We make medical carts and sell them through dealers. Hospitals ask them for a hand-pushed video consultation cart that brings a remote doctor to the bedside, with screen, sound and a remotely aimed camera.

1. Volume: 300 a year. Works cost under 4,500 euro without codec, display and camera block; all tooling together under 60,000 euro.
2. We cut, fold and weld sheet metal. Moulded parts are bought in. Two people do final assembly.
3. It rolls through an 800 mm doorway, turns round in a 950 mm gap between beds, stays under 1,900 mm high and weighs at most 100 kg.
4. Stability: loaded, it stands on a 10° slope. Braked, it withstands a push of a quarter of its weight at 1.5 m height.
5. Supply: 230 V, 90 W in normal use, and 3.25 hours away from the wall. Two switched outlets give examination devices 140 W together. Electrical safety to IEC 60601-1.
6. Worktop 850 to 1,100 mm high, for 10 kg. Someone may lean on its front edge with 800 N.
7. A lockable drawer for A4 papers and a low shelf, 3 kg each. Dealers fit both as options with hand tools, without drilling.
8. A place for a laptop of 310 x 220 x 30 mm and 3 kg. It stows inside the cart's outline, and the laptop can be used while the drawer is open.
9. It takes our 24 inch display (VESA 200 x 100, M4, 3.5 kg, 230 V 25 W) with its middle 1,200 to 1,500 mm high. The display tilts up 10° by hand and stays there.
10. It takes our codec (300 x 180 x 34 mm, 12 V) and our HD camera block (30 x 30 x 21 mm plus lens). The camera turns 80° each way, 10° up and 20° down, at 25°/s.
11. A 200 ml spill on the worktop must not reach mains parts. Surfaces wipe clean.

---

## What the doorway and the push ask of the base

The loaded cart weighs 85 + 19 = 104 kg, about 1,020 N. Two load cases rule: 800 N on the worktop's front edge, and the push at 1.5 m. The push wants a wide base; the 950 mm gap wants a small one.

A swivelling castor sweeps its trail plus its wheel radius beyond its stem, here 40 + 63.5 mm. In a 950 mm gap the stems can therefore lie on a circle of about 740 mm at most. With the castors trailing inward, five on that circle leave a 259 mm tipping lever, and 834 N x 259 / 1,500 = 144 N tips the empty cart. The brief asks for 208 N. Even the largest base fails, so I settle on a 647 mm circle, close to the 642 mm worktop, and report the shortfall.

## Layout choices

| Choice | Taken | Rejected, and why |
|---|---|---|
| Base | five castors on a ring | Four on the same circle: the tipping line comes in from 262 to 229 mm from the middle |
| Spine | extruded column with T-slots and a cable channel | Welded steel tube: needs a hole pattern for each option and separate trunking |
| Laptop | tray swinging on a post | Tray on slides: comes out straight ahead, over the open drawer |
| Battery | 12 V 35 Ah sealed lead, 10.8 kg, in the base | Lithium iron phosphate: dearer, and about 5 kg less ballast down low |
| Worktop | routed ABS plate | Moulding: a 642 mm tool would take much of the tooling budget |

## The drum and what stands on it

Battery, isolation transformer and charger-inverter sit in a 372 mm drum whose underside is 38 mm above the floor. Five 6.35 mm fins carry the castor ring. Their screw slots allow 2.5 mm, so a hoop that is slightly out of round still fits.

Air enters through 22 floor slots (5,900 mm²) and leaves through seven pockets under the lid's edge (4,900 mm²). I estimate an 8 to 11 K rise, still to be measured.

When someone leans on the middle of the front edge, the two front castors take at most 1,820 / 2 = 910 N each. If someone leans straight above one castor on an uneven floor, that castor and the two opposite may carry everything: 800 + 0.45 x 1,020 = 1,260 N on the one, and a tenth more, 1,390 N, when it trails inward. A 100 kg castor is good for 981 N and may fail there, so all five are 150 kg castors, which cost more but take 1,470 N. At the middle of the edge the load hangs 99 mm outside the tipping line: 79 N m against 185 N m from the cart's own weight, so it stands.

The 104 x 60 mm column carries a 9.53 mm steel deck. At the column's front face the deck is 271 mm wide: 800 x 471 / (271 x 9.53² / 6) = 92 MPa if evenly spread. I estimate 130 MPa locally. In 6.35 mm plate that becomes 293 MPa, above S235's yield.

## Drawer, shelf and tray

M6 slot nuts with sprung balls are set in the column before the deck closes it. The dealer screws on the shelf and the drawer's case, closes the case's floor and slides the drawer in. It runs on bought 250 mm full-extension slides, and its box is over 311 mm wide inside.

The tray hangs on a 25 mm stainless spindle in two plain bushes. An index plunger latches it at 0, 60 and 120°. At 120° it is over 30 mm clear of the drawer box's side. Stowed, it leaves 35 mm above its mat. A 50 N push on the tray's end loads the 5 mm latch pin with 50 x 436 / 24 = 908 N, or 46 MPa in shear.

## Holding the display, aiming the camera

Both hand pivots use friction linings pressed by disc springs. The springs act through a hole in one cheek, so the fork isn't squeezed. For the display, 965 N x 7.55 mm x 2 faces x 0.32 gives 4.7 N m. If all 3.5 kg lay at the screen's front it would need 2.6 N m.

| Camera axis | Needed | Available |
|---|---|---|
| Pan | 0.007 N m felt drag, plus 0.010 N m from the head's offset with the mount 25° down, plus acceleration | 0.09 N m when slow; 30°/s at most |
| Tilt | 0.24 kg, 10 mm off axis: 0.024 N m | 0.09 N m when slow; 30°/s at most |

Each axis has a bought geared stepper (0.034 N m, 15 rpm) and a 17:51 gear pair. Pan runs in two 6802 bearings, tilt in two 684s. The head's leads pass through the hollow pan spindle. An optical sensor finds home; there are no encoders.

## Pieces, materials and processes

| Pieces | Material | Process and what it asks |
|---|---|---|
| Drum wall, foot, bay, neck, brackets | steel DC01, mostly 1.52 and 2.66 mm | laser, brake or rolls; one bend radius per gauge on the brake |
| Drum floor, fins, deck | steel S235, 6.35 and 9.53 mm | laser; floor and deck tapped |
| Ring | steel S235 tube 38 x 2 | rolled, butt-welded, drilled |
| Drawer, case, shelf, tray | aluminium 5052-H32 | laser, folded, welded; tongues locate the case rails |
| Column, mast | aluminium 6063-T6 | extruded, sawn, drilled |
| Tray post; spindle | 6061-T6; stainless 303 | turned, milled |
| Worktop; drum lid | ABS; ABS V0 | routed from plate |
| Pod shell, five camera shells | ABS V0 | injection moulded; mostly 0.6 to 1° draft |
| Key mat | silicone | pressed |
| Head cradle | PA12 | printed, two bores reamed |
| Gear wheels; pinions | 6061-T6; acetal | turned, hobbed |

Injection moulds go only where curved walls meet bosses or snaps.

## Mains, leads and spills

The chain is inlet, inrush limiter, isolation transformer, charger-inverter, then up the column. The 300 W inverter covers 88 W for the 12 V supply, 25 W for the display and 161 W through the outlets' 0.7 A breaker: 274 W.

Leads climb in the column's 62 x 22 mm channel to the rear bay, pass the deck from there and continue inside the mast. They leave in loops at display and camera. Every 12 V inlet has a plug that fits no other socket on its board.

A welded collar 15 mm high surrounds the deck's cable opening, above the 12.7 mm worktop. Sponge seals close the neck and the bay's seams.

## Assembly and service

Weld and coat the drum, bolt on the ring and castors, then stand the column in its foot. Fit the power units and close the lid. Deck, mast and tray post follow as one unit, then neck, bay, worktop, codec, tray, drawer, shelf, pod, camera and display. Whether two people keep up with 300 carts a year is to be timed.

The bay's floor is wired on the bench and comes down again on four screws. With the camera off its shelf and one circlip removed from below, the camera head lifts out and its plugs lie within reach.

## Check against the brief

- **Cost and tooling:** not costed; both sums must be worked out before release, the tooling with the key mat's tool and two extrusion dies. Served by folded sheet, routed plate, bought units and only six injection moulds.
- **Doorway:** met, 691 mm rolling. **Turning:** met, 856 mm with castors outward. **Height:** met, about 1,710 mm with the camera tipped. **Mass:** 85 kg calculated, to be weighed.
- **10° slope:** estimated at 19° with drawer and tray out; to be tested.
- **Push at 1.5 m:** missed. With the mass centred, 834 x 222 / 1,500 = 123 N; its rearward offset brings this to an estimated 110 N. The display's frame and the mast's back carry the no-pushing sign, which warns but doesn't hold the cart. Before release it needs feet, which the model doesn't have. Still to be worked out is how they fold out whenever the cart is braked and hold every tipping line at least a tenth farther from its centre of mass than the 0.25 x 1,500 = 375 mm at which that push just tips it. They take up floor at the bedside, but without them a shove at the display can tip the cart onto a patient.
- **3.25 hours:** 90 / (0.87 x 12) = 8.6 A, or 28 Ah, about all that a lead battery rated 35 Ah over 20 hours gives at this current; to be tested. That leaves nothing for ageing, so it needs a larger battery, whose room in the drum is still to be found. The 90 W in normal use are to be measured.
- **Outlets:** 0.7 A x 230 V = 161 VA, so 140 W is met from a power factor of 140 / 161 = 0.87 up. The buyer must still tell us the devices' factor; a lower one asks for a larger breaker, and a much lower one for a larger inverter too. **IEC 60601-1 electrical safety:** to be tested.
- **Worktop height:** met, 982 mm. **10 kg:** to be load-tested. **800 N:** to be load-tested, also on an uneven floor, where one castor may carry 1,390 N of its rated 1,470 N.
- **Drawer and shelf:** A4 and dealer fitting met; lock met, its cam rises 13 mm behind the keeper; 3 kg each to be tested.
- **Laptop:** size (on a 341 x 242 mm mat), stowing and use beside the drawer met; 3 kg to be tested.
- **Display:** interface and height met, 1,357 mm; 15° of tilt; holding to be tested.
- **Codec and camera block:** they fit, the codec's 34 mm in 35.5 mm under the deck, the block's 42.4 mm diagonal in a 45 mm bore. **Camera travel:** met from a level base, 90° each way, 15° up, 25° down. **Speed:** 30°/s at most; the motor's torque at 25°/s is to be taken from its curve, then tested.
- **Spill and wiping:** to be tested.

Known weak spots: gear play is taken up only by drag, head weight and controller steps. The camera's axes have no seals; this stays open until a wiping test shows whether turret and head need them. The tilt gears' centre distance has little reserve, so both bores are reamed in one jig; whether the gears then run freely over the whole tilt is to be tested.

design.py (build123d, millimetres) builds the pieces and their assembly, and ends with product, the parts list, where each made piece names the folder of its shop programs. Its other words: bodies: what moves as one, the first standing still; joins: how the copies of a body hold; joints: a tree, each at 0 in the pose drawn; stops: copies that meet at the end of a range; couples: gears, screws, belts and cables; cables: drawn only; order: each copy with the way it comes from, and how far; show: about six seconds of the product at work; carries: the load of its use; yearly: how many are made in a year; spec: the ratings, loads, sizes and flows of such a product; drives: what moves each axis; tools: tool points with their payload. Part 1 of 6:

FILE: design.py
"""Telepresence medical cart: five castors, battery drum, column, drawer, swing-out tray, speaker pod, tilting display and pan-tilt camera."""

import functools
import math

from build123d import *
from build123d.topology import SkipClean


# ---------------------------------------------------------------- stock
THIN, THICK, HEAVY, PLATE = 1.52, 2.66, 4.76, 6.35
BEND = {THIN: 1.6, THICK: 3}  # inside radius of each gauge
CLEAR = {2: 2.4, 2.5: 2.9, 3: 3.4, 4: 4.5, 5: 5.5, 6: 6.6, 8: 9}  # clearance holes
COUNTERSINK = {3: 6.72, 5: 11.2, 6: 13.44}  # ISO 10642 heads
PITCH = {2: 0.4, 2.5: 0.45, 3: 0.5, 4: 0.7, 5: 0.8, 6: 1, 8: 1.25, 10: 1, 12: 1.75}  # M10 has the fine pitch
PILOT = {2.2: 1.7, 2.9: 2.3}  # for thread-forming screws
DRAFT, LEAST_DRAFT = 1, 0.6  # of the mouldings
CLINCH = {3: (4.2, 6.3, 1.5), 4: (5.4, 7.9, 2)}  # self-clinching nuts: hole, body and its height
PRESS, PRESS_IN_PLASTIC = 0.03, 0.08  # how much smaller a hole is than the pin or ring pressed into it
DIAGONALS = [45, 135, 225, 315]  # bolt circles of four, and the hand slots
TAB_L, TAB_W, TAB_HOLE = 34, 22, 24  # weld tab; its M5 hole from the welded end
TENON, TENON_PLAY = 24, 0.2  # the tongues that locate a plate in the slots of a sheet before it is welded
TOOTHED_T, PIN_TOOTHED_T = 0.6, 0.7  # the toothed washer under an earth terminal, M5 and M6

# ---------------------------------------------------------------- base
RING_D, RING_TUBE, RING_WALL, RING_Z = 685, 38, 2, 162
RING_R = (RING_D - RING_TUBE) / 2
CASTOR_ANGLES = [90 + 72 * k for k in range(5)]
CASTOR_TRAILS = [5, 54, 122, 56, 126]  # the way each castor trails, from +x
FIN_ANGLES = [a + 36 for a in CASTOR_ANGLES]
BOSS_D, BOSS_L, BOSS_SEAT, BOSS_LIP, BOSS_THREAD = 22, 34.5, 27, 3, 25  # castor boss
BOSS_PILOT, BOSS_TOP = 10, 40.6  # it ends in the top of the tube, plug-welded and ground flush
CASTOR_H = RING_Z - RING_TUBE / 2 - BOSS_LIP
WHEEL_D, WHEEL_GAP, WHEEL_W, HUB_D, TRAIL, STEM_L = 127, 34, 20, 100, 40, 22
AXLE = (TRAIL, 0, WHEEL_D / 2 - CASTOR_H)
PEDAL_PIN, PEDAL_TRAVEL = (44, 0, -13), 14
DRUM_D, DRUM_Z, DRUM_H = 372, 38, 218
DRUM_IN, DRUM_TOP, FLOOR_Z = DRUM_D / 2 - THICK, DRUM_Z + DRUM_H, DRUM_Z + PLATE
LUG_HOLES = [(282, -12), (282, 8)]  # radius and height from the ring's middle
FIN_GAP, FIN_TENONS = 2.5, (-70, 50)  # the ring may be this far out of round: its gap to the fins, and the float in their slots
LID_D, LID_T, LID_MAT_D, MAT_T = 402, 19, 334, 1.5
LID_NOTCH, LID_SINK = (164, 144.5), (11, 4.5)  # width and front edge; counterbore and its depth
SEAL_T, SEAL_SQUEEZE, SEAL_BACK, SEAL_ARM = 4, 1.2, 176, 8  # the sponge that shuts the notch round the column
LID_ANGLES = [40, 140, 220, 320]
LID_HOLE_R, RIM_IN = 159, 168
LID_VENT_ANGLES, LID_VENT_ARC, LID_VENT_R, LID_VENT_H = [-14, 14, 166, 194, 242, 270, 298], 24, (152, 196), 10  # pockets that lead the air over the rim and out under the lid's edge
FOOT_W, FOOT_TOP = 150, 268
DRUM_HALF = 180 - math.degrees(math.asin(FOOT_W / 2 / DRUM_IN))  # half the angle that a rolled piece takes
INLET_STAND, INLET_Z, INLET_BOX_Z, INLET_EARS, INLET_STUD_AT = 35, 205, 146, 20, (-36, 172)
INLET_BOX_HOLES = [(x, z) for x in (-60, 60) for z in (166, 254)]
FOOT_CABLE_X, FOOT_CABLE_D, FOOT_BOLT_Z = 61, 11, 244
CORD_CLIP_AT = (40, 228)
LIMITER, LIMITER_Y, LIMITER_HOLES = (56, 26, 24), 229, [(-20, 0), (20, 0)]  # the inrush limiter stands on the inlet box's floor

# in the drum
BATTERY, BATTERY_Y = (196, 131, 165), -80  # U1 block
BATTERY_TOP = FLOOR_Z + BATTERY[2]
POLE_X, POLE_Y, POLE_H = 75, BATTERY_Y - 42, 4
STRAP_Y, STRAP_W, STRAP_HOLE, STRAP_SPLAY, PAD_T = BATTERY_Y + 26, 40, 123, 10, 4
BATTERY_STOPS = [(0, BATTERY_Y + s * (BATTERY[1] / 2 + 6)) for s in (-1, 1)]
FUSE_X, FUSE_BAR, FUSE_H = 28, 3, 14
INVERTER, INVERTER_AT = (126, 104, 170), (-76, 52)
INVERTER_HOLES, INVERTER_EARTH_AT = [(x, y) for x in (-48, 48) for y in (-36, 36)], (-29, 28)
TOROID_D, TOROID_H, TOROID_AT, TOROID_EDGE = 140, 72, (80, 68), 14
TOROID_PAD, TOROID_DISC = (8.5, 116, 2), (8.5, 110, 1.5)  # bore, outside, thickness
EARTHS_AT = [(-FOOT_CABLE_X, 132), (26, 132), (-78, 118)]
AIR_SLOT = (40, 7)  # in the floor: round the battery, between it and the warm units, and behind these
AIR_ALONG = [(s * x, y) for s in (-1, 1) for x, y in ((108, -102), (122, -102), (144, -48), (158, -48), (148, 2), (162, 2))] + [(x, 124) for x in (-36, -22, -8, 6)]
AIR_ACROSS = [(s * x, y) for s in (-1, 1) for x, y in ((34, -156), (34, -7), (82, -7))]

# ---------------------------------------------------------------- column
COLUMN_W, COLUMN_D, COLUMN_Y, DECK_Z = 104, 60, 180, 960
COLUMN_FRONT, COLUMN_BACK = COLUMN_Y - COLUMN_D / 2, COLUMN_Y + COLUMN_D / 2
INLET_Y = COLUMN_BACK + INLET_STAND + 2 * THICK
CHANNEL_W, CHANNEL_D, COLUMN_WEB, COLUMN_WALL = 62, 22, 3, 5  # cable channel
SLOT_FRONT, SLOT_BACK, SLOT_MOUTH, SLOT_LIP, SLOT_W, SLOT_D = 41, 35, 6.6, 2, 12, 7
COLUMN_PORTS = [(x, y) for x in (-41, 41) for y in (-13, 13)]
COLUMN_EXIT_Z, CABLE_HOLE_D, COLUMN_THREAD, MAST_THREAD = 880, 25, 22, 18
COLUMN_EARTH_AT = (-14, 846)  # on its back, in the bay
STRIP_W, STRIP_Z, STRIP_TOP = 102, 190, 950
STRIP_Y = COLUMN_FRONT - THIN
STRIP_SLOTS = [214 + 52 * k for k in range(14) if k % 5 != 4 and k != 1]  # none where the lid is sealed
STRIP_ARCHES, BRUSH_Z, BRUSH_W = (388, 648), 558, 34
ARCH_R, SLIT, BRIDGE = 21, 1.6, 3  # the knock-outs and the seams beside them are slits, held by bridges
CLEAT_W, CLEAT_L, CLEAT_FOOT, CLEAT_OUT, CLEAT_HOLES = 30, 102, 38, 22, (9, 21)
CLEAT_FORK = (14, 12)  # width and depth of the notch in its tongue
SPARE_HOLE_D, SPARE_HOLES = 14, (284, 638)  # cable holes in the column's back, shut with blind grommets
CLEATS = [(655, 1), (408, -1)]  # height of the round end, and the way the tongue points
PLUG_D, PLUG_Y, PLUG_Z = 30, 243, 535

# ---------------------------------------------------------------- shelf, drawer, tray
SHELF_W, SHELF_R, SHELF_TOP, SHELF_EDGE, SHELF_DISH, SHELF_CORNER = 430, 256, 505, 22, 4, 13
SHELF_UNDER, SHELF_BACK = SHELF_TOP - SHELF_DISH - THIN, STRIP_Y - PLATE
GUSSET_X, GUSSET_H, SHELF_BOLTS = 26, 70, (474, 444)
CASE_W, CASE_R, CASE_Z, CASE_H, CASE_BACK_W, CASE_KNEE, CASE_STILE = 454, 268, 750, 95, 360, -40, 12
CASE_OPEN = CASE_W / 2 - CASE_STILE
CASE_FRONT = -math.sqrt(CASE_R**2 - CASE_OPEN**2)
SHELF_HALF, BAND_HALF, FRONT_HALF = (math.degrees(math.asin(x / r)) for x, r in ((SHELF_W / 2 - THIN, SHELF_R), (CASE_OPEN - 0.05, CASE_R), (CASE_OPEN - 2, CASE_R)))
BAND_H, CASE_BOLTS, SPINE_W = 18, (778, 812), 240
RIB_X, RIB_W, RIB_H, RIB_TOP = (54, 176), 12, 16, 67  # the frame on its back, to each side of the column
FRONT_NOTCH_D, FRONT_NOTCH_ANGLE = 7, 20  # in the lower edge of the drawer's front
RAIL_X, SLIDE_Z, SLIDE_Y = 170, 788, -138
RAIL_TENONS, RAIL_SCREWS, RAIL_THREAD, FLOOR_PLAY = (-80, 80), (-130, 0, 125), 8, 0.5  # along y; the floors of case and bay lie loosely in their walls
CASE_FLOOR_HOLES = [(s * (RAIL_X + PLATE / 2), y) for s in (-1, 1) for y in RAIL_SCREWS]
BALL_BEARING_SLIDE_H = 35  # height of the slide
BALL_BEARING_SLIDE_L = 250  # length, shut
BALL_BEARING_SLIDE_DEEP = 12.7  # thickness, from cabinet to drawer
BALL_BEARING_SLIDE_T = 1.0  # steel thickness
BALL_BEARING_SLIDE_BALL = 3.2  # ball diameter
BALL_BEARING_SLIDE_MH = 28  # height of the middle rail
BALL_BEARING_SLIDE_DH = 21  # height of the drawer rail
BALL_BEARING_SLIDE_CX = [37, 133, 229]  # screw holes of the cabinet rail, back from the front end
BALL_BEARING_SLIDE_DX = [35, 125, 215]  # screw holes of the drawer rail, back from the front end
BALL_BEARING_SLIDE_HOLE = 4.5  # screw hole
SLIDE_L, SLIDE_T = BALL_BEARING_SLIDE_L, BALL_BEARING_SLIDE_DEEP
SLIDE_CASE_HOLES, SLIDE_BOX_HOLES = BALL_BEARING_SLIDE_CX[::2], BALL_BEARING_SLIDE_DX[::2]
BOX_X, BOX_Z, BOX_H, BOX_BACK = RAIL_X - SLIDE_T, 755, 62, 126
FRONT_H = CASE_H - THIN - BAND_H - 1.5
LOCK_Z, LOCK_HEAD, LOCK_L = 804, 30, 16
PULL_Z, PULL_D, PULL_OUT, PULL_BEND, PULL_ANGLE = 768, 12, 36, 18, 26
POST_AT, POST_D, TRAY_TOP, TRAY_EDGE = (-263, -75), 72, 884, 18
TRAY_LATCHED, TRAY_ENDS = (0, -60, -120), (-121, 1)  # the stops lie a degree past the outer latch slots
TRAY_EAR, TRAY_X, TRAY_Y = 42, (92, 436), (-128, 120)  # from the post
POST_Z = TRAY_TOP + 1
POST_H = DECK_Z - POST_Z
SPINDLE_D, SPINDLE_HUB, SPINDLE_HUB_H, SPINDLE_BOLT_R = 25, 48, 24, 17
BUSH_D, BUSH_L, BUSH_FLANGE, BUSH_LIP = 28, 16.5, 35, 1.5
POST_WELL, POST_WELL_D, POST_BOLT_R, POST_THREAD, POST_HOLLOW = 12, 42, 28, 18, SPINDLE_HUB + 1
STOP_D, STOP_R, STOP_DEEP = 8, SPINDLE_HUB / 2, 8  # the stop pin lies half in the hub and half in the post
POST_SEAT = SPINDLE_HUB_H - 1 + BUSH_LIP + 0.3
SPINDLE_L = POST_Z + POST_H - POST_WELL + BUSH_LIP - TRAY_TOP
PLUNGER_UP, PLUNGER_PIN, PLUNGER_THREAD, PLUNGER_SPOT = 16.5, 5, 17, (20, 1.5)  # index plunger M10 x 1; its pin travels its own diameter
LATCH_Z = POST_Z + PLUNGER_UP - TRAY_TOP
LATCH_W, LATCH_H, LATCH_DEEP = PLUNGER_PIN + 0.1, PLUNGER_PIN + 3, 5.5  # upright slots: the tray may hang 1.5 high or low

# ---------------------------------------------------------------- deck, work surface, bay
DECK_T, DECK_EARTH_AT = 9.53, (-64, 180)  # 800 N on the front of the work surface stresses it to 130 MPa
DECK_TOP = DECK_Z + DECK_T
COLLAR, COLLAR_WALL, COLLAR_H, COLLAR_Y = (80, 30, 6), 3, 15, 230  # box tube round the deck's cable opening, higher than the work surface
SPONGE = (4.5, 12)  # the strip that seals the neck in the work surface's notch, squeezed by a third to 3, and the deck's seams over the bay
TOP_D, TOP_T, TOP_MAT_D, TOP_NOTCH, TOP_INSERT = 642, 12.7, 510, (170, 125, 7), (6, 9)
GRIP_R, GRIP_W, GRIP_ARC = 284, 28, 24
TOP_HOLES = [(x, y) for x in (-1, 1) for x, y in ((x * 100, -165), (x * 205, -55), (x * 205, 75))]
CRADLE_X, CRADLE_Z, CRADLE_APRON, CRADLE_FRONT, CRADLE_SKIRT, CRADLE_BOLT_Z = 165, 923, 208, -110, 848, 886
CRADLE_HOLES = [(x, y) for x in (-179, 179) for y in (-25, 118)]
CRADLE_LIP, CRADLE_NOTCH, CRADLE_NOTCHES = 11, (18, 3), (-112, -48, 48, 112)
CODEC, CODEC_Y = (300, 180, 34), 20
CODEC_HOLES = [(-100, 20), (100, 20)]
HOOK_X, HOOK_Y, HOOK_D, HOOK_L, HOOK_DROP, HOOK_Z = 226, -8, 19, 58, 22, 948
HOOK_ANGLE, HOOK_W = (30, 5), 36  # leg and wall of the steel angle
HOOK_HOLES = [(HOOK_X - 18, HOOK_Y + y) for y in (-9, 9)]
BAY_X, BAY_FLAT, BAY_BACK, BAY_Z, WING_TOP, BAY_RETURN = 230, 137, 285, 820, 945, 158
BAY_KNEE = BAY_BACK - (BAY_X - BAY_FLAT)
BAY_SIDE = [(BAY_RETURN, COLUMN_FRONT), (BAY_X, COLUMN_FRONT), (BAY_X, BAY_KNEE), (BAY_FLAT, BAY_BACK)]
BAY_FLOOR, BAY_HEAD, BAY_GAP = BAY_Z + THIN, BAY_FLAT - 1.6, COLUMN_W / 2 + 0.5
BAY_WINDOW, BAY_WINDOW_AT, PASS_R = (60, 24), (90, 940), 8  # for the codec's leads with their plugs; the corners of such an opening
AV_Z, AV_WINDOW, AV_PLATE, AV_DEEP = 898, (196, 80), (244, 90), 44
AV_HOLES = [(x, z) for x in (-114, 114) for z in (-35, -9, 9, 35)]
HDMI_AT, DVI_AT, USB_AT = [(77, 26), (57, 26)], [(26, 26), (-20, 26)], [(-20, -20), (-20, -30)]
DVI_FLANGE, DVI_SHELL, DVI_POSTS, AV_SEAM = (39, 9), 24, 32.7, 0.8  # a DVI socket's jack posts have the standard's spacing; the gap between the two plates
JACKS_AT, SVIDEO_AT, NETWORK_AT = [(-66, 27), (-82, 24), (0, -12)], [(-38, -13), (-38, -29), (-54, -29)], (0, -29)
RCA_AT = [(x, z) for x in (-70, -87) for z in (-13, -29)]
PANEL, PANEL_Z, PANEL_WINDOW, PANEL_HOLE = (112, 110), 883, 92, 50
OUTLETS_AT, BREAKER_AT, ROCKER_AT, PIN_AT = [(-22, 22), (-22, -16)], (24, 28), (24, -2), (24, -30)
PANEL_STUD_AT = (-2, -39)  # the power panel's earth
SIDE_SOCKETS_AT = [(u, -14) for u in (-29, 0, 29)]
OUTLET_CUT, ROCKER_CUT, SOCKET_CUT, METER_CUT = (32, 25), (13, 19), (14, 42), (88, 34)
SUPPLY, SUPPLY_AT = (99, 97, 30), (108, 204)
SUPPLY_HOLES = [(SUPPLY_AT[0] + x, SUPPLY_AT[1]) for x in (-27.5, 27.5)]
MAINS_BLOCK_AT, BAY_STUD_AT, STAR_AT, WING_STUD_AT = (180, 174), (26, 228), (-28, 240), (-175, 185)
SUPPLY_LEDGE, SUPPLY_LEADS = (14, 18), {"mains": (28, -42), "output": (-28, -42)}  # depth and height of its row of terminals
MAINS_BLOCK_HOLES = [(MAINS_BLOCK_AT[0], MAINS_BLOCK_AT[1] + y) for y in (-10, 10)]
POWER_BOARD, POWER_BOARD_AT, STANDOFF_H, BOARD_T = (96, 66), (-112, 192), 8, 1.6
POWER_PLUGS = {"supply": (27, 20), "codec": (-27, -20), "switch": (-9, -20), "pod": (7, -20), "camera": (26, -20), "control": (42, -12)}
POWER_BOARD_HOLES = [(x, y) for x in (-43, 43) for y in (-28, 28)]
BAY_SEAL_Y = (158, 282)
NECK_W, NECK_Y, NECK_TOP, NECK_TOP_Y, NECK_TAB_Y = 164, 128, 1037, 265, (143, 236)
NECK_BACK, NECK_H, NECK_KNEE, NECK_SKIRT = BAY_BACK + 0.5 + THIN, NECK_TOP - DECK_TOP, 11, DECK_T + 6  # its back hangs over the seam between deck and bay
NECK_LEAN = math.degrees(math.atan2(NECK_BACK - NECK_TOP_Y, NECK_H - NECK_KNEE))
ROOF_WINDOW, ROOF_WINDOW_Y, ROOF_SEAL_W = (70, 67, 3), 62.5, 8  # for the mast and the pod's leads, from the roof's front edge; the pod squeezes the seal round it to 2.7
BAY_TABS = [(s * 108, BAY_BACK - THIN, -90) for s in (-1, 1)] + [(s * (BAY_HEAD - THIN), 172, 90 + 90 * s) for s in (-1, 1)]  # welded end, and the way it points
FLOOR_TABS = [(s * x, y, 90 + 90 * s) for s in (-1, 1) for x, y in ((BAY_X - THIN, 172), (132, BAY_BACK - THIN - TAB_W / 2))]
NECK_TABS = [(s * (NECK_W / 2 - THIN), y, 90 + 90 * s) for s in (-1, 1) for y in NECK_TAB_Y]
METER, METER_Z = (96, 42), 1007

# ---------------------------------------------------------------- mast, pod, display
MAST_W, MAST_D, MAST_Y, MAST_TOP = 56, 50, 185, 1525
MAST_FRONT, MAST_BACK = MAST_Y - MAST_D / 2, MAST_Y + MAST_D / 2
MAST_PORTS = [(x, y) for x in (-21, 21) for y in (-18, 18)]
MAST_WALL, MAST_IN_Z, MAST_OUT_Z = 4.5, 1002, (1205, 1488)  # its wall, and the heights of its cable slots
MAST_IN, MAST_OUT = (25, 44), (20, 36)  # each lets a moulded plug of 16 x 26 through
CAMERA_LEAD, MIC_LEAD = (5, -3), (2.5, -10)  # diameter, and height in the upper slots
POD_W, POD_H, POD_D, POD_Z, POD_WALL, POD_EDGE, POD_STAND = 420, 116, 117, 1096, 2.5, 10, 18
POD_Y, POD_FACE, BROW_BLEND = MAST_BACK + POD_STAND, POD_D - POD_WALL, 8
POD_HANGERS = (-48, 48)
POD_HOLES, POD_PILLAR = [(x, y) for x in (-148, 148) for y in POD_HANGERS], 100
SPEAKER_X, GRILLE_D, GRILLE_T, SPEAKER_PITCH, SPEAKER_SET = 156, 73, 0.91, 53, 8
SPEAKER_HOLES = [(s * SPEAKER_X + u * SPEAKER_PITCH / 2, v * SPEAKER_PITCH / 2) for s in (-1, 1) for u in (-1, 1) for v in (-1, 1)]
KEYPAD, KEYPAD_Y, KEY, NAV_X, NAV_D = (186, 36), -11, (16, 13), -51, 32
KEYS = [(x, y) for x in (-82, -22, 23, 61, 80) for y in (-8.5, 8.5)] + [(0, 0), (42, 0)]
NAV_KEYS = [(NAV_X + x, y) for x, y in ((-9, 0), (9, 0), (0, 9), (0, -9))]
KEY_WEB, KEY_GAP = 1.5, 5.3
KEY_BOARD, KEY_BOARD_Y = (196, 78), -4
KEY_PLUGS = {"power": (-44, 30), "codec": (44, 30), "left": (-88, 30), "right": (88, 30), "phones": (-87, -33), "line": (87, -33)}
KEY_BOARD_HOLES = [(x, y) for x in (-72, 0, 72) for y in (-38, 16)]
PHONES_AT, LINE_IN_AT = (-110, -34), (110, -31)
DISPLAY_W, DISPLAY_TOP, DISPLAY_BOTTOM, DISPLAY_D, SCREEN, SCREEN_Z = 563, 163, -183, 55, (531, 299), -3
DISPLAY_BROW, DISPLAY_EDGE = 50, 18  # its back slopes from this height to a top edge so thick, and meets the crown in a curved crease
DISPLAY_VENTS = [(130, -150, 8, 12), (-71, -122, 6, 28), (-129, -125, 3, 26)]  # in the sockets' recess: middle, slots, their length
VESA_Y, VESA_Z = 121, 1360
VESA = [(x, z) for x in (-100, 100) for z in (-50, 50)]  # VESA MIS-E 200 x 100, M4
TILT_ARM, TILT_BLOCK_W, TILT_BLOCK_BOLT, DISPLAY_UP, DISPLAY_DOWN = 14, 28, 17, 15, 5
TILT_Y = VESA_Y + 2 * THICK + TILT_ARM
FRICTION_D, FRICTION_T, LINING_T, PIVOT_BORE, PIVOT_HOLE = 22, 3, 1, 8.2, 8.3  # the left and the right lining
SLEEVE_D, SLEEVE_L, SLEEVE_HOLE = 12, 5, 12.2  # the springs press through the right cheek, so the fork takes none of their force
FINGER_W, FINGER_R, FINGER_L, FINGER_SLOT = 8, 13, 8, (8.2, 9)  # the finger that makes the pressure plate turn with that cheek
DISCS = {"display": (4, 0.9, 1), "mount": (2, 0.6, 0.75)}  # disc springs in series: how many, thickness, height as tightened (free 1.25 and 1.05)
VESA_STUD_Z, MAST_EARTH_Z, MAST_BOND_Z = -44, VESA_Z - 75, 1000  # the earth strap across the tilt, and the mast's own earth in the neck
MIC_AT, MIC_ROOT, MIC_ARM_H, MIC_BOLTS = (-137, 182, 1530), (-MAST_W / 2, MAST_FRONT + 2, 1413), 54, (13, 41)
SIGN, SIGN_AT, SIGN_Z = (25, 0.2), (-240, -168), 1400  # the no-pushing sign: diameter and thickness, its place on the display's frame, and its height on the mast's back

# ---------------------------------------------------------------- camera
MOUNT_AT, MOUNT_RISE, MOUNT_DOWN, MOUNT_POSE = (0, 180, 1540), 20, 25, 5
HANDLE_AT, HANDLE_X, HANDLE_BACK, HANDLE_RISE = (41, 7), 128, 45, 18
HANDLE_D = 8
MOUNT_X, SHELF_FRONT, SHELF_REAR = MAST_W / 2 + FRICTION_T + THICK, -48, 50
CAMERA_Y, TRIPOD_Y, TRIPOD_SEAT, TRIPOD_DEEP, PEG_Y = -5, -36, 7.91, 10.5, 42
BASE_W, BASE_R, BASE_BACK, BASE_H, BASE_SKIRT_Z, SHELL, BASE_FLOOR = 204, 54, 16, 29, 8, 2, 2.5
BASE_HOLES, BASE_FOOT = [(x, y) for x in (-90, 90) for y in (-42, 2)], (6.4, 12, 2.5)  # a rubber foot lies round each screw's head
BASE_LID_Z, BASE_JOINT_Z, TRAY_INSET = BASE_H - BASE_FLOOR, 19, SHELL + 0.6
CAMERA_SOCKET_X, CAMERA_SOCKET_Y, CAMERA_PLUG_L = 64, 10.8, 26  # both sockets stand on boards, with their mouths just inside the tray's wall
RJ45, RJ45_NOSE, RJ45_BOOT = (16.5, 13.2, 15.75), (11.7, 8.1, 13), (14, 12)  # IEC 60603-7: the jack, and its plug's nose and boot
HDMI, HDMI_NOSE, HDMI_BOOT = (15, 6.1, 12.15), (14, 4.55, 9), (20, 11)  # HDMI type A, likewise
RJ45_PEGS, HDMI_LEGS = [(12.7, 5.46, 3.25), (16.26, 8.89, 1.57)], [(4.59, 1.7), (10.55, 2.7)]  # the makers' footprints: pitch, distance from the mouth and hole; distance and slot
BOOT_PLAY, SOCKET_OVERHANG, HDMI_GRIP = 1, 1, 0.04  # round a boot in its window; of a socket over its board's edge; what the HDMI shell's springs give
CAMERA_BOARD, CAMERA_BOARD_AT = (66, 46), (-52, -25, 7)
CAMERA_PLUGS = {"pan motor": (-13, -18), "tilt motor": (28.5, 9.5), "pan sensor": (28.5, -12), "tilt sensor": (28.5, -2), "zoom": (21, 15)}  # the head's three lie under the cover's opening
CAMERA_BOARD_HOLES, CAMERA_BOARD_EAR = [(x, y) for x in (-29.5, 29.5) for y in (-19.5, 19.5)] + [(1.5, 30)], 5.5  # the ear that carries the jack ends at this x
VIDEO_BOARD_X, VIDEO_BOARD_Y, VIDEO_BOARD_Z, VIDEO_PLUG_AT = (-8, 54.5, 83), (-46, -22), 13, (0, -33)  # an L round the pan motor
VIDEO_BOARD_HOLES = [(14, -42), (78, -41), (78, 4)]
LEAD_CLIP, LEAD_CLIP_AT, LEAD_Z, VIDEO_LEAD_D = (8, 5, 5), (-14, -29.5), 5.5, 1.8  # so that panning doesn't work its plug
MODULE, PINION_Z, WHEEL_Z, GEAR_W, BACKLASH = 0.7, 17, 51, 5, 0.05
GEAR_CENTRES, RATIO = MODULE * (PINION_Z + WHEEL_Z) / 2, WHEEL_Z / PINION_Z
CAN_D, CAN_H, CAN_OFFSET, CAN_EARS, CAN_EAR_T, CAN_SHAFT, CAN_FLATS = 28, 19, 8, 17.5, 0.8, 10, 6  # geared stepper
CAN_BOSS, CAN_SEAT = 9, 9.03  # the boss round its shaft; the reamed seat that centres the tilt motor by it, and so sets the mesh
PAN_MOTOR_Z, PAN_WHEEL_Z, PAN_BEARINGS, PAN_BOLT_X, PAN_BORE = 22, 26.5, (12, 19), 12, 11
PAN_EARS = [(GEAR_CENTRES + CAN_OFFSET, s * CAN_EARS) for s in (-1, 1)]
PAN_SHOULDER, PAN_GROOVE = PAN_BEARINGS[1] + 5 - PAN_WHEEL_Z, PAN_BEARINGS[0] - PAN_WHEEL_Z
PAN_END = PAN_GROOVE - 2.6
PAN_SEAT, PAN_HOUSING, PINION_BORE = 14.99, 24 - PRESS_IN_PLASTIC, (5.1, 3 - PRESS_IN_PLASTIC)  # slides in the 6802 bearings, so the head lifts out; round them; on the motor's flats
CAN_RIBS, CAN_RIB = (50, 180, 310), (3.6, 1.2, 6)  # three ribs centre the pan motor's can, and so set the mesh
PAN_STEP, PAN_PILOT_HOLE = (32, 1), 14  # the turret stands on this step of the wheel, and its floor on the wheel's tube
PAN_PILOT, PAN_TOP = PAN_PILOT_HOLE - 0.05, PAN_WHEEL_Z + GEAR_W + PAN_STEP[1]
DRAG_RING, DRAG_SEAT = (24, 30, 1), (24, 1.3)  # felt on the bearings' boss; the step under the wheel that centres the wave washer
WAVE_WASHER, WAVE_HIGH, WAVE_FREE = (24.5, 29, 0.12), 1.7, 2.8  # bore, outside, thickness; its height as fitted, bedded 0.2 in the felt, and free
SENSOR_R, SENSOR_Z, FLAG_T, FLAG_ARC = 36, 23, 1.1, (90, 190)  # the flag darkens the sensor on one whole side of home
PAN_STOP, TONGUE_R, COVER_HOLE = 95, 33, 86  # the flag's ends meet a tongue in the cover's opening; the controller keeps within 90 degrees
TURRET_D, TURRET_Z, TURRET_H, NECK_SECTION = 100, 29.6, 25, (44, 24)
CHEEK_X, CHEEK_OUT, YOKE_Z = 17, 20.5, 67.5  # the fork that the head tilts in, and its floor
HEAD_Z, HEAD_D, HEAD_FRONT, HEAD_BACK, HEAD_POSE, HEAD_UP, HEAD_DOWN = 97, 66, -55, 46, 8, 15, 25
HEAD_IN = HEAD_D / 2 - SHELL
TURRET_AXIS, TURRET_FLOOR = HEAD_Z - TURRET_Z, YOKE_Z - TURRET_Z
LEG_D, LEG_SLEEVE, CHEEK_SLEEVE = 8, (3.2, 5, YOKE_Z - PAN_TOP), (2.7, 4, CHEEK_OUT - CHEEK_X)  # metal sleeves in the turret take the screws' force
SMALL_WASHERS = {2: (2.2, 5, 0.3), 3: (3.2, 7, 0.5)}  # ISO 7089
TILT_PIN_D, TILT_PIN_L, TILT_PIN_FLAT, TILT_SCREW_BOSS = 3.98, 48, (4, 1.6), 8  # slides in the 684 bearings; its flat's length and height over the axis
E_CLIP, E_GROOVE = (2.3, 6, 0.6), 0.7  # DIN 6799 2.3, just outside each inner ring
TILT_MOTOR_X, TILT_BOLT_R, DISC_Y, HEAD_POST_X = 7.5, 8.5, -24, 26.5
HEAD_LIP, BARB_Y, BARB_HOLE, BARB_ARM = 6, 14, 3, (6, 4.4)  # hood and cap snap into holes in the barrel, this far from its ends; a barb's arm at root and tip
ZOOM_Y, FLANGE_R = DISC_Y - THIN, 22.5  # the block's back, on its carrier; the bore of the barrel's flange
BARREL_SLOT_X, BARREL_SLOT_Y, BARREL_SLOT_R = NECK_SECTION[0] / 2 + 0.8, -32, 5  # the slot under the barrel that the neck stands in
ZOOM_W, ZOOM_HOLES, ZOOM_LEADS = 30, [(-6, -10), (-6, 10)], (-4, 0)

LOW, HIGH = (Align.CENTER, Align.CENTER, Align.MIN), (Align.CENTER, Align.CENTER, Align.MAX)
UP, DOWN, RIGHT, LEFT, BACK, FRONT = (0, 0, 1), (0, 0, -1), (1, 0, 0), (-1, 0, 0), (0, 1, 0), (0, -1, 0)
CUT = Mode.SUBTRACT


# ================================================================ sketch helpers
def sin(degrees):
    return math.sin(math.radians(degrees))


def tan(degrees):
    return math.tan(math.radians(degrees))


def cos(degrees):
    return math.cos(math.radians(degrees))


def polar(r, degrees):
    return (r * cos(degrees), r * sin(degrees))


def outline(*corners):
    """A face through corners (x, y), or (x, y, radius); (x, y, "via") is a point on an arc between its neighbours."""
    points = [Vector(c[0], c[1]) for c in corners]
    ends, edges, n = [], [], len(corners)
    for k, (p, corner) in enumerate(zip(points, corners)):
        ends.append((p, p))
        if len(corner) > 2 and corner[2] not in (0, "via"):
            u, v = (points[k - 1] - p).normalized(), (points[(k + 1) % n] - p).normalized()
            half, r = math.radians(u.get_angle(v)) / 2, corner[2]
            ends[k] = (p + u * (r / math.tan(half)), p + v * (r / math.tan(half)))
            edges.append(Edge.make_three_point_arc(ends[k][0], p + (u + v).normalized() * (r / math.sin(half) - r), ends[k][1]))
    for k, corner in enumerate(corners):
        start, end = ends[k][1], ends[(k + 1) % n][0]
        if corner[-1] == "via":
            edges.append(Edge.make_three_point_arc(ends[k - 1][1], start, end))
        elif corners[(k + 1) % n][-1] != "via" and (end - start).length > 1e-6:
            edges.append(Edge.make_line(start, end))
    face = Face(Wire.combine(edges)[0])
    return face if face.normal_at().Z > 0 else -face


def both_sides(*half):
    """The corners of an outline that is symmetric about x = 0, from those of its right half."""
    return [*half, *[(-c[0], *c[1:]) for c in reversed(half) if c[0]]]


def folded(t, *path):
    """The section of a bent sheet: one face follows the path, the metal lies to its left. A third number is an inside radius."""
    points = [Vector(p[0], p[1]) for p in path]
    lefts = [Vector(0, 0, 1).cross(b - a).normalized() for a, b in zip(points, points[1:])]
    near, far = [], []
    for k, p in enumerate(points):
        a, b = lefts[max(k - 1, 0)], lefts[min(k, len(lefts) - 1)]
        q, r, turn = p + (a + b) * (t / (1 + a.dot(b))), path[k][2] if len(path[k]) > 2 else BEND[t], a.cross(b).Z
        near.append((p.X, p.Y, 0 if abs(turn) < 1e-9 else r + t * (turn > 0)))
        far.append((q.X, q.Y, 0 if abs(turn) < 1e-9 else r + t * (turn < 0)))
    return outline(*near, *reversed(far))


def rolled(r, t, middle, half):
    """The section of a rolled strip of outside radius r, half degrees to each side of the direction middle."""
    return outline(polar(r, middle - half), (*polar(r, middle), "via"), polar(r, middle + half), polar(r - t, middle + half), (*polar(r - t, middle), "via"), polar(r - t, middle - half))


def sector(inner, outer, start, end):
    """A part of a ring, between two directions."""
    return rolled(outer, outer - inner, (start + end) / 2, (end - start) / 2)


def bow(r, x):
    """The corner at x of a front that is curved about the cart's axis."""
    return (x, -math.sqrt(r * r - x * x))


def teeth(count):
    """An involute spur gear's outline, with a tooth on +x."""
    pitch = MODULE * count / 2
    base, root, tip = pitch * cos(20), pitch - 1.25 * MODULE, pitch + MODULE
    involute = lambda r: math.sqrt((r / base) ** 2 - 1) - math.acos(base / r)
    half = lambda r: math.degrees((math.pi * MODULE / 2 - BACKLASH) / (2 * pitch) + involute(pitch) - involute(max(r, base)))
    low, corners = max(base, root), []
    for a in (360 * k / count for k in range(count)):
        flank = lambda s: [*[polar(root, a + s * half(low))] * (low > root), polar(low, a + s * half(low)), (*polar(pitch, a + s * half(pitch)), "via"), polar(tip, a + s * half(tip))]
        corners += flank(-1) + flank(1)[::-1]
    return outline(*corners)


def span(xs, ys, zs):
    """A block between two values on each axis."""
    return Solid.make_box(*(abs(b - a) for a, b in (xs, ys, zs)), Plane((min(xs), min(ys), min(zs))))


def turned(*corners):
    """A solid of revolution about z through corners (r, z)."""
    return Solid.revolve(Plane.XZ * outline(*corners), 360, Axis.Z)


def tapped(d, depth):
    """A blind thread down from z = 0, with its core hole three pitches deeper."""
    core, floor = round(d - PITCH[d], 1) / 2, -depth - 3 * PITCH[d]
    return turned((0, 1), (d / 2, 1), (d / 2, -depth), (core, -depth), (core, floor), (0, floor - 0.6 * core))


def boss(d, high, draft=DRAFT):
    """A drafted boss with its tip, d across, on z = 0 and its root below."""
    return Solid.make_cone(d / 2 + high * tan(draft), d / 2, high, Plane.XY.offset(-high))


def drafted(tip, high, draft=DRAFT):
    """A drafted rib or block with its tip, a rectangle, on z = 0 and its root below."""
    grow = 2 * high * tan(draft)
    return Solid.make_loft([Wire.make_rect(*tip), Wire.make_rect(tip[0] + grow, tip[1] + grow, Plane.XY.offset(-high))], ruled=True)


def facing(point, way):
    """A place whose z points the given way, with its x level."""
    level = Vector(UP).cross(Vector(way))
    return Location(Plane(point, x_dir=level if level.length else RIGHT, z_dir=way))


# ================================================================ sizes that follow from an angle
PULL_KNEE = math.degrees(math.asin(PULL_BEND / (CASE_R + PULL_OUT - PULL_BEND)))  # what a corner takes of the bow's angle
PULL_LEG = (CASE_R + PULL_OUT - PULL_BEND) * cos(PULL_KNEE) - CASE_R
CAMERA_SOCKETS = [facing((s * CAMERA_SOCKET_X, CAMERA_SOCKET_Y, z + BOARD_T + body[1] / 2), BACK) for s, z, body in ((-1, CAMERA_BOARD_AT[2], RJ45), (1, VIDEO_BOARD_Z, HDMI))]
ROOF = Pos(0, NECK_Y + THIN, NECK_H) * Rot(-DRAFT, 0, 0)  # the front edge of the neck's roof, from the deck
ALONG_HEAD = Plane((0, 0, 0), x_dir=RIGHT, z_dir=BACK)  # solids of revolution: their z is the head's y


# ================================================================ base
def make_ring():
    with BuildPart() as ring, SkipClean():
        for a in FIN_ANGLES:  # one span from fin to fin, with a castor in its middle
            with BuildSketch(Plane.XZ.rotated((0, 0, a))):
                with Locations(Pos(RING_R, 0) * Rot(0, 0, 270)):
                    Circle(RING_TUBE / 2)
                    Circle(RING_TUBE / 2 - RING_WALL, mode=CUT)
            revolve(axis=Axis.Z, revolution_arc=72)
        with PolarLocations(RING_R, 5, CASTOR_ANGLES[0]):
            Cylinder(BOSS_D / 2 + 0.25, RING_TUBE, align=HIGH, mode=CUT)
            Cylinder(BOSS_PILOT / 2 + 0.1, RING_TUBE, align=LOW, mode=CUT)
    return ring.part


def make_castor_boss():
    with BuildPart() as boss:
        Cylinder(BOSS_SEAT / 2, BOSS_LIP, align=LOW)
        Cylinder(BOSS_D / 2, BOSS_L, align=LOW)
        chamfer(boss.edges().filter_by(GeomType.CIRCLE).group_by(Axis.Z)[-1], 1)
        Cylinder(BOSS_PILOT / 2, BOSS_TOP, align=LOW)
        with Locations(facing((0, 0, 0), DOWN)):
            add(tapped(12, BOSS_THREAD), mode=CUT)  # M12 castor stem
    return boss.part


def make_ring_lug():
    saddle = RING_TUBE / 2 + 0.2
    on_ring = lambda a: (RING_R + polar(saddle, a)[0], polar(saddle, a)[1])
    with BuildPart() as lug:  # lies behind the tip of a fin, and is tacked to the ring while it is screwed there
        extrude(Plane.XZ * outline((272, -23, 4), (296, -23, 4), on_ring(215), (*on_ring(180), "via"), on_ring(140), (292, 19, 4), (272, 19, 4)), PLATE)
        with Locations(*[facing((r, 0, z), BACK) for r, z in LUG_HOLES]):
            Hole(6 / 2)
    return lug.part


def make_fin():
    root, saddle = DRUM_D / 2, RING_TUBE / 2 + FIN_GAP
    on_ring = lambda a: (RING_R + polar(saddle, a)[0], polar(saddle, a)[1])
    with BuildPart() as fin:
        with BuildSketch(Plane.XZ):
            add(outline((root, -116), (198, -116), (258, -78, "via"), (RING_R - saddle, -22), on_ring(180), (*on_ring(155), "via"), on_ring(130), (262, 58, "via"), (200, 86), (root, 86)))
            add(outline((200, -84, 5), (242, -58, 60), (268, -28, 8), (268, 16, 10), (238, 44, 60), (200, 60, 5)), mode=CUT)
            with Locations(*[(root, z) for z in FIN_TENONS]):
                Rectangle(2 * THICK, TENON)
            with Locations(*LUG_HOLES):
                SlotOverall(CLEAR[6] + 2 * FIN_GAP, CLEAR[6], mode=CUT)
        extrude(amount=PLATE / 2, both=True)
    return fin.part


def make_drum():
    with BuildPart() as drum:
        extrude(rolled(DRUM_D / 2, THICK, 270, DRUM_HALF), DRUM_H)
        with Locations(*[Rot(0, 0, a) * Pos(DRUM_IN, 0, RING_Z + z - DRUM_Z) for a in FIN_ANGLES for z in FIN_TENONS]):
            Box(4 * THICK, PLATE + TENON_PLAY, TENON + TENON_PLAY, mode=CUT)
    return drum.part


def make_drum_floor():
    r, x = DRUM_IN - 0.1, FOOT_W / 2 - THICK - 0.1
    with BuildPart() as floor:
        with BuildSketch():
            Circle(r)
            add(outline((-FOOT_W / 2 - 0.2, 149.8), (FOOT_W / 2 + 0.2, 149.8), (FOOT_W / 2 + 0.2, r), (-FOOT_W / 2 - 0.2, r)), mode=CUT)
            add(outline(*both_sides((x, 100), (x, COLUMN_BACK - 0.1, 4))))
            with Locations(TOROID_AT, *[(x, y + COLUMN_Y) for x, y in COLUMN_PORTS]):
                Circle(CLEAR[8] / 2, mode=CUT)
            with Locations((-STRAP_HOLE, STRAP_Y), (STRAP_HOLE, STRAP_Y), *EARTHS_AT):
                Circle(5 / 2, mode=CUT)
            with Locations(INVERTER_AT), Locations(*INVERTER_HOLES):
                Circle(CLEAR[5] / 2, mode=CUT)
            with Locations(*BATTERY_STOPS):
                Circle(6 / 2, mode=CUT)
            for places, turn in ((AIR_ALONG, 90), (AIR_ACROSS, 0)):
                with Locations(*places):
                    SlotOverall(*AIR_SLOT, rotation=turn, mode=CUT)
        extrude(amount=PLATE)
    return floor.part


def make_drum_rim():
    with BuildPart() as rim:  # stiffens the drum against the fins and takes the lid's screws
        with BuildSketch():
            Circle(DRUM_IN - 0.1)
            Circle(RIM_IN, mode=CUT)
            with Locations(*[Rot(0, 0, a) * Pos(LID_HOLE_R, 0) for a in LID_ANGLES]):
                add(outline((-TAB_W / 2, -TAB_W / 2, 10), (15, -TAB_W / 2), (15, TAB_W / 2), (-TAB_W / 2, TAB_W / 2, 10)))
                Circle(5 / 2, mode=CUT)
            add(notch(FOOT_W + 0.4, 100, 0), mode=CUT)
        extrude(amount=PLATE)
    return rim.part


def make_column_foot():
    with BuildPart() as foot:
        extrude(folded(THICK, *both_sides((FOOT_W / 2, -COLUMN_D), (FOOT_W / 2, THICK))), FOOT_TOP - DRUM_Z)
        for d, holes in ((CLEAR[6], [(s * SLOT_BACK, FOOT_BOLT_Z) for s in (-1, 1)]), (FOOT_CABLE_D, [(s * FOOT_CABLE_X, INLET_Z) for s in (-1, 1)]), (CLINCH[4][0], INLET_BOX_HOLES)):
            with Locations(*[facing((x, 0, z - DRUM_Z), BACK) for x, z in holes]):
                Hole(d / 2, 2 * THICK)
    return foot.part


def make_foot_cap():
    x, gap = FOOT_W / 2, COLUMN_W / 2 + 0.5
    with BuildPart() as cap:
        extrude(outline(*both_sides((gap, 0.5, 2), (gap, -COLUMN_D, 1), (x, -COLUMN_D, 2), (x, INLET_Y - COLUMN_BACK, 5))), THICK)
    return cap.part


def make_inlet_box():
    x, deep, high, knee = FOOT_W / 2, INLET_Y - COLUMN_BACK - THICK, FOOT_TOP - INLET_BOX_Z - 0.3, THICK + BEND[THICK]
    with BuildPart() as box:
        extrude(Plane.XY.offset(knee + 1) * folded(THICK, *both_sides((x, -deep), (x, 0))), high - knee - 1)
        extrude(Plane.YZ * folded(THICK, (-deep, 0), (0, 0), (0, high)), x - knee - 1, both=True)
        with BuildSketch(Plane.XZ):
            with Locations((0, INLET_Z - INLET_BOX_Z)):
                RectangleRounded(27.5, 47.5, 1.5)  # IEC C14 inlet with switch and fuse
                with Locations((-INLET_EARS, 0), (INLET_EARS, 0)):
                    Circle(CLINCH[3][0] / 2)
            for d, holes in ((CLEAR[4], INLET_BOX_HOLES), (CLINCH[4][0], [CORD_CLIP_AT]), (5, [INLET_STUD_AT])):
                with Locations(*[(x, z - INLET_BOX_Z) for x, z in holes]):
                    Circle(d / 2)
        extrude(amount=THICK, mode=CUT)
        with Locations((0, LIMITER_Y - INLET_Y, THICK)), Locations(*LIMITER_HOLES):
            Hole(CLEAR[3] / 2, THICK)
    return box.part


def make_weld_tab():
    with BuildPart() as tab:
        extrude(outline((0, -TAB_W / 2), (TAB_L, -TAB_W / 2, 8), (TAB_L, TAB_W / 2, 8), (0, TAB_W / 2)), PLATE)
        with Locations((TAB_HOLE, 0)):
            Hole(5 / 2)
    return tab.part


def notch(w, y, r=8):
    """The cut in a round plate that the column or the neck stands in."""
    return outline(*both_sides((w / 2, y, r), (w / 2, TOP_D)))


def lid_vent(angle):
    """A pocket in the lid's underside."""
    with BuildSketch() as pocket:
        add(sector(*LID_VENT_R, angle - LID_VENT_ARC / 2, angle + LID_VENT_ARC / 2))
        fillet(pocket.vertices(), 6.35)
    return pocket.sketch


def make_drum_lid():
    """4900 mm2 out here and 5900 in through the floor: 30 to 40 W warm the drum's air by 8 to 11 K, and the battery stands in what comes in."""
    with BuildPart() as lid:
        add(turned((0, 0), (LID_D / 2, 0), (LID_D / 2, LID_T, 12), (0, LID_T)))
        with Locations((0, 0, LID_T)):
            Cylinder(LID_MAT_D / 2, MAT_T, align=HIGH, mode=CUT)
        extrude(notch(*LID_NOTCH), LID_T, mode=CUT)
        for a in LID_VENT_ANGLES:
            extrude(lid_vent(a), LID_VENT_H, dir=UP, mode=CUT)
        with Locations(*[(*polar(LID_HOLE_R, a), LID_T - MAT_T) for a in LID_ANGLES]):
            CounterBoreHole(CLEAR[5] / 2, LID_SINK[0] / 2, LID_SINK[1])  # under the mat
    return lid.part


def make_lid_mat():
    with BuildPart() as mat:
        Cylinder(LID_MAT_D / 2 - 0.5, MAT_T, align=LOW)
        extrude(notch(*LID_NOTCH), MAT_T, mode=CUT)
    return mat.part


def make_lid_seal():
    x, side, front = COLUMN_W / 2, LID_NOTCH[0] / 2 + SEAL_SQUEEZE, LID_NOTCH[1] - SEAL_SQUEEZE
    with BuildPart() as seal:  # lies on the foot's cap, squeezed between the column and the lid's notch
        with BuildSketch():
            add(outline(*both_sides((side, front, 8 + SEAL_SQUEEZE), (side, SEAL_BACK, 2), (x + SEAL_ARM, SEAL_BACK, 2), (x + SEAL_ARM, COLUMN_BACK, 2))))
            add(notch(COLUMN_W - 1, STRIP_Y + 0.3, 1), mode=CUT)
        extrude(amount=SEAL_T)
    return seal.part


def make_battery_strap():
    x, top, toe = BATTERY[0] / 2 + 2, BATTERY[2] + PAD_T, STRAP_HOLE + 10
    with BuildPart() as strap:
        extrude(Plane.XZ * folded(THIN, (-toe, 0), (-x - STRAP_SPLAY, 0), (-x, top), (x, top), (x + STRAP_SPLAY, 0), (toe, 0)), STRAP_W / 2, both=True)
        with Locations((-STRAP_HOLE, 0), (STRAP_HOLE, 0)):
            Hole(CLEAR[5] / 2)
    return strap.part

# ================================================================ column and mast
def column_section():
    y = COLUMN_D / 2
    web = CHANNEL_D + COLUMN_WEB - y
    with BuildSketch() as section:
        RectangleRounded(COLUMN_W, COLUMN_D, 3)
        add(outline(*both_sides((CHANNEL_W / 2, -y - 1), (CHANNEL_W / 2, CHANNEL_D - y, 2))), mode=CUT)
        add(outline(*both_sides((48.5, web, 2), (48.5, 5.5, 2), (33.5, 5.5, 2), (33.5, 17.5, 2), (25.5, 17.5, 2), (25.5, y - COLUMN_WALL, 2))), mode=CUT)
        for x, side in ((SLOT_FRONT, -1), (-SLOT_FRONT, -1), (SLOT_BACK, 1), (-SLOT_BACK, 1)):  # T-slots for M6 slot nuts
            with Locations((x, side * y)):
                Rectangle(SLOT_MOUTH, 2 * SLOT_LIP + 1, mode=CUT)
            with Locations((x, side * (y - SLOT_LIP - SLOT_D / 2))):
                RectangleRounded(SLOT_W, SLOT_D, 0.5, mode=CUT)
        with Locations(*COLUMN_PORTS):
            Circle(6.8 / 2, mode=CUT)
    return section.sketch


def make_column():
    length = DECK_Z - FLOOR_Z
    with BuildPart() as column:
        extrude(column_section(), length)
        with Locations(*[facing((x, y, z), way) for x, y in COLUMN_PORTS for z, way in ((0, DOWN), (length, UP))]):
            Hole(8 / 2, COLUMN_THREAD)
        with Locations(*[facing((0, COLUMN_D / 2, z + way * along - FLOOR_Z), BACK) for z, way in CLEATS for along in CLEAT_HOLES]):
            Hole(4 / 2, 6)
        with Locations(facing((0, 0, COLUMN_EXIT_Z - FLOOR_Z), BACK)):
            Hole(CABLE_HOLE_D / 2)
        with Locations(*[facing((0, COLUMN_D / 2, z - FLOOR_Z), BACK) for z in SPARE_HOLES]):
            Hole(SPARE_HOLE_D / 2, COLUMN_WALL + 1)
        with Locations(facing((COLUMN_EARTH_AT[0], COLUMN_D / 2, COLUMN_EARTH_AT[1] - FLOOR_Z), BACK)):
            Hole(5 / 2, 6)
    return column.part


def make_column_strip():
    with BuildPart() as strip:
        with BuildSketch(Plane.XZ):
            add(outline(*both_sides((STRIP_W / 2, 0, 2), (STRIP_W / 2, STRIP_TOP - STRIP_Z, 2))))
            with Locations((0, -STRIP_Z)):
                with Locations(*[(s * SLOT_FRONT, z) for s in (-1, 1) for z in STRIP_SLOTS]):
                    SlotOverall(29, CLEAR[6], rotation=90, mode=CUT)
                with Locations(*[(s * SLOT_FRONT, z) for s in (-1, 1) for z in (SHELF_BOLTS[1], CASE_BOLTS[1])]):
                    Circle(CLEAR[6] / 2, mode=CUT)
                with Locations(*[(0, z) for z in STRIP_ARCHES]):
                    add(rolled(ARCH_R, SLIT, 90, 90), mode=CUT)  # knock-outs for cables
                    with Locations(*[(s * (ARCH_R + SLOT_FRONT - CLEAR[6] / 2) / 2, -2 * BRIDGE) for s in (-1, 1)]):
                        Rectangle(SLOT_FRONT - CLEAR[6] / 2 - ARCH_R - 2 * BRIDGE, SLIT, mode=CUT)
                with Locations((0, STRIP_ARCHES[0])):
                    inner = ARCH_R - SLIT
                    add(outline(*both_sides((inner, -inner), (inner, -BRIDGE), (ARCH_R, -BRIDGE), (ARCH_R, -ARCH_R))), mode=CUT)
                with Locations((0, BRUSH_Z)):
                    RectangleRounded(BRUSH_W, BRUSH_W, 1, mode=CUT)
        extrude(amount=THIN)
    return strip.part


def make_cord_cleat():
    with BuildPart() as cleat:
        extrude(Plane.YZ * folded(THICK, (CLEAT_OUT, CLEAT_L), (CLEAT_OUT, CLEAT_FOOT), (0, CLEAT_FOOT), (0, 0)), CLEAT_W / 2, both=True)
        extrude(Plane.XZ * outline(*both_sides((CLEAT_W / 2, 0, 12), (CLEAT_W / 2, CLEAT_L, 4))), 2 * CLEAT_OUT, both=True, mode=Mode.INTERSECT)
        with BuildSketch(Plane.XZ):
            with Locations((0, CLEAT_L)):
                RectangleRounded(CLEAT_FORK[0], 2 * CLEAT_FORK[1], 4)
        extrude(amount=2 * CLEAT_OUT, both=True, mode=CUT)
        with Locations(*[facing((0, 0, z), BACK) for z in CLEAT_HOLES]):
            Hole(CLEAR[4] / 2)
    return cleat.part


def mast_section():
    x, back = MAST_W / 2 - MAST_WALL, MAST_D / 2 - MAST_WALL
    with BuildSketch() as section:
        RectangleRounded(MAST_W, MAST_D, 3)
        add(outline(*both_sides((15, -19, 2), (15, -12, 2), (x, -12, 1), (x, 12, 1), (15, 12, 2), (15, back, 1))), mode=CUT)
        with Locations((-21, MAST_D / 2), (21, MAST_D / 2)):
            Rectangle(2, 2, mode=CUT)
        with Locations(*MAST_PORTS):
            Circle(5 / 2, mode=CUT)
    return section.sketch


def make_mast():
    length = MAST_TOP - DECK_TOP
    with BuildPart() as mast:
        extrude(mast_section(), length)
        with Locations(*[facing((x, y, z), way) for x, y in MAST_PORTS for z, way in ((0, DOWN), (length, UP))]):
            Hole(6 / 2, MAST_THREAD)
        with BuildSketch(Plane(facing((0, MAST_D / 2, MAST_IN_Z - DECK_TOP), BACK))):
            RectangleRounded(*MAST_IN, PASS_R)
        extrude(amount=-MAST_WALL, mode=CUT)
        with BuildSketch(Plane.YZ):
            with Locations(*[(0, z - DECK_TOP) for z in MAST_OUT_Z]):
                RectangleRounded(*MAST_OUT, PASS_R)
        extrude(amount=MAST_W, both=True, mode=CUT)
        with Locations((0, 0, -DECK_TOP)):
            with Locations(facing((-MAST_W / 2, 0, MAST_BOND_Z), LEFT)):
                Hole(5 / 2, 6)
            with Locations(*[facing((0, MAST_D / 2, POD_Z + z), BACK) for z in POD_HANGERS]):
                Hole(4 / 2, 6)
            with Locations(*[facing((0, -MAST_D / 2, z), FRONT) for z in (MAST_EARTH_Z, VESA_Z - TILT_BLOCK_BOLT, VESA_Z + TILT_BLOCK_BOLT)]):
                Hole(5 / 2, 7)
            with Locations(*[facing((-MAST_W / 2, MIC_AT[1] - MAST_Y, MIC_ROOT[2] + z), LEFT) for z in MIC_BOLTS]):
                Hole(4 / 2, 6)
    return mast.part


# ================================================================ shelf
def make_shelf_plate():
    x, r = SHELF_W / 2 - THIN, SHELF_R - THIN
    with BuildPart() as plate:
        extrude(outline(*both_sides((0, -r, "via"), bow(r, x), (x, SHELF_BACK - THIN, SHELF_CORNER))), THIN)
    return plate.part


def make_shelf_rim():
    x, y = bow(SHELF_R, SHELF_W / 2)
    with BuildPart() as rim:
        extrude(folded(THIN, *both_sides((x, y), (x, SHELF_BACK, SHELF_CORNER))), SHELF_EDGE)
    return rim.part


def make_shelf_band():
    with BuildPart() as band:
        extrude(rolled(SHELF_R, THIN, 270, SHELF_HALF), SHELF_EDGE)
    return band.part


def make_shelf_heel():
    with BuildPart() as heel:
        extrude(Plane.XZ * outline(*both_sides((COLUMN_W / 2, -GUSSET_H, 6), (COLUMN_W / 2, SHELF_TOP - SHELF_UNDER))), PLATE)
        with Locations(*[facing((s * SLOT_FRONT, 0, z - SHELF_UNDER), BACK) for s in (-1, 1) for z in SHELF_BOLTS]):
            Hole(CLEAR[6] / 2)
    return heel.part
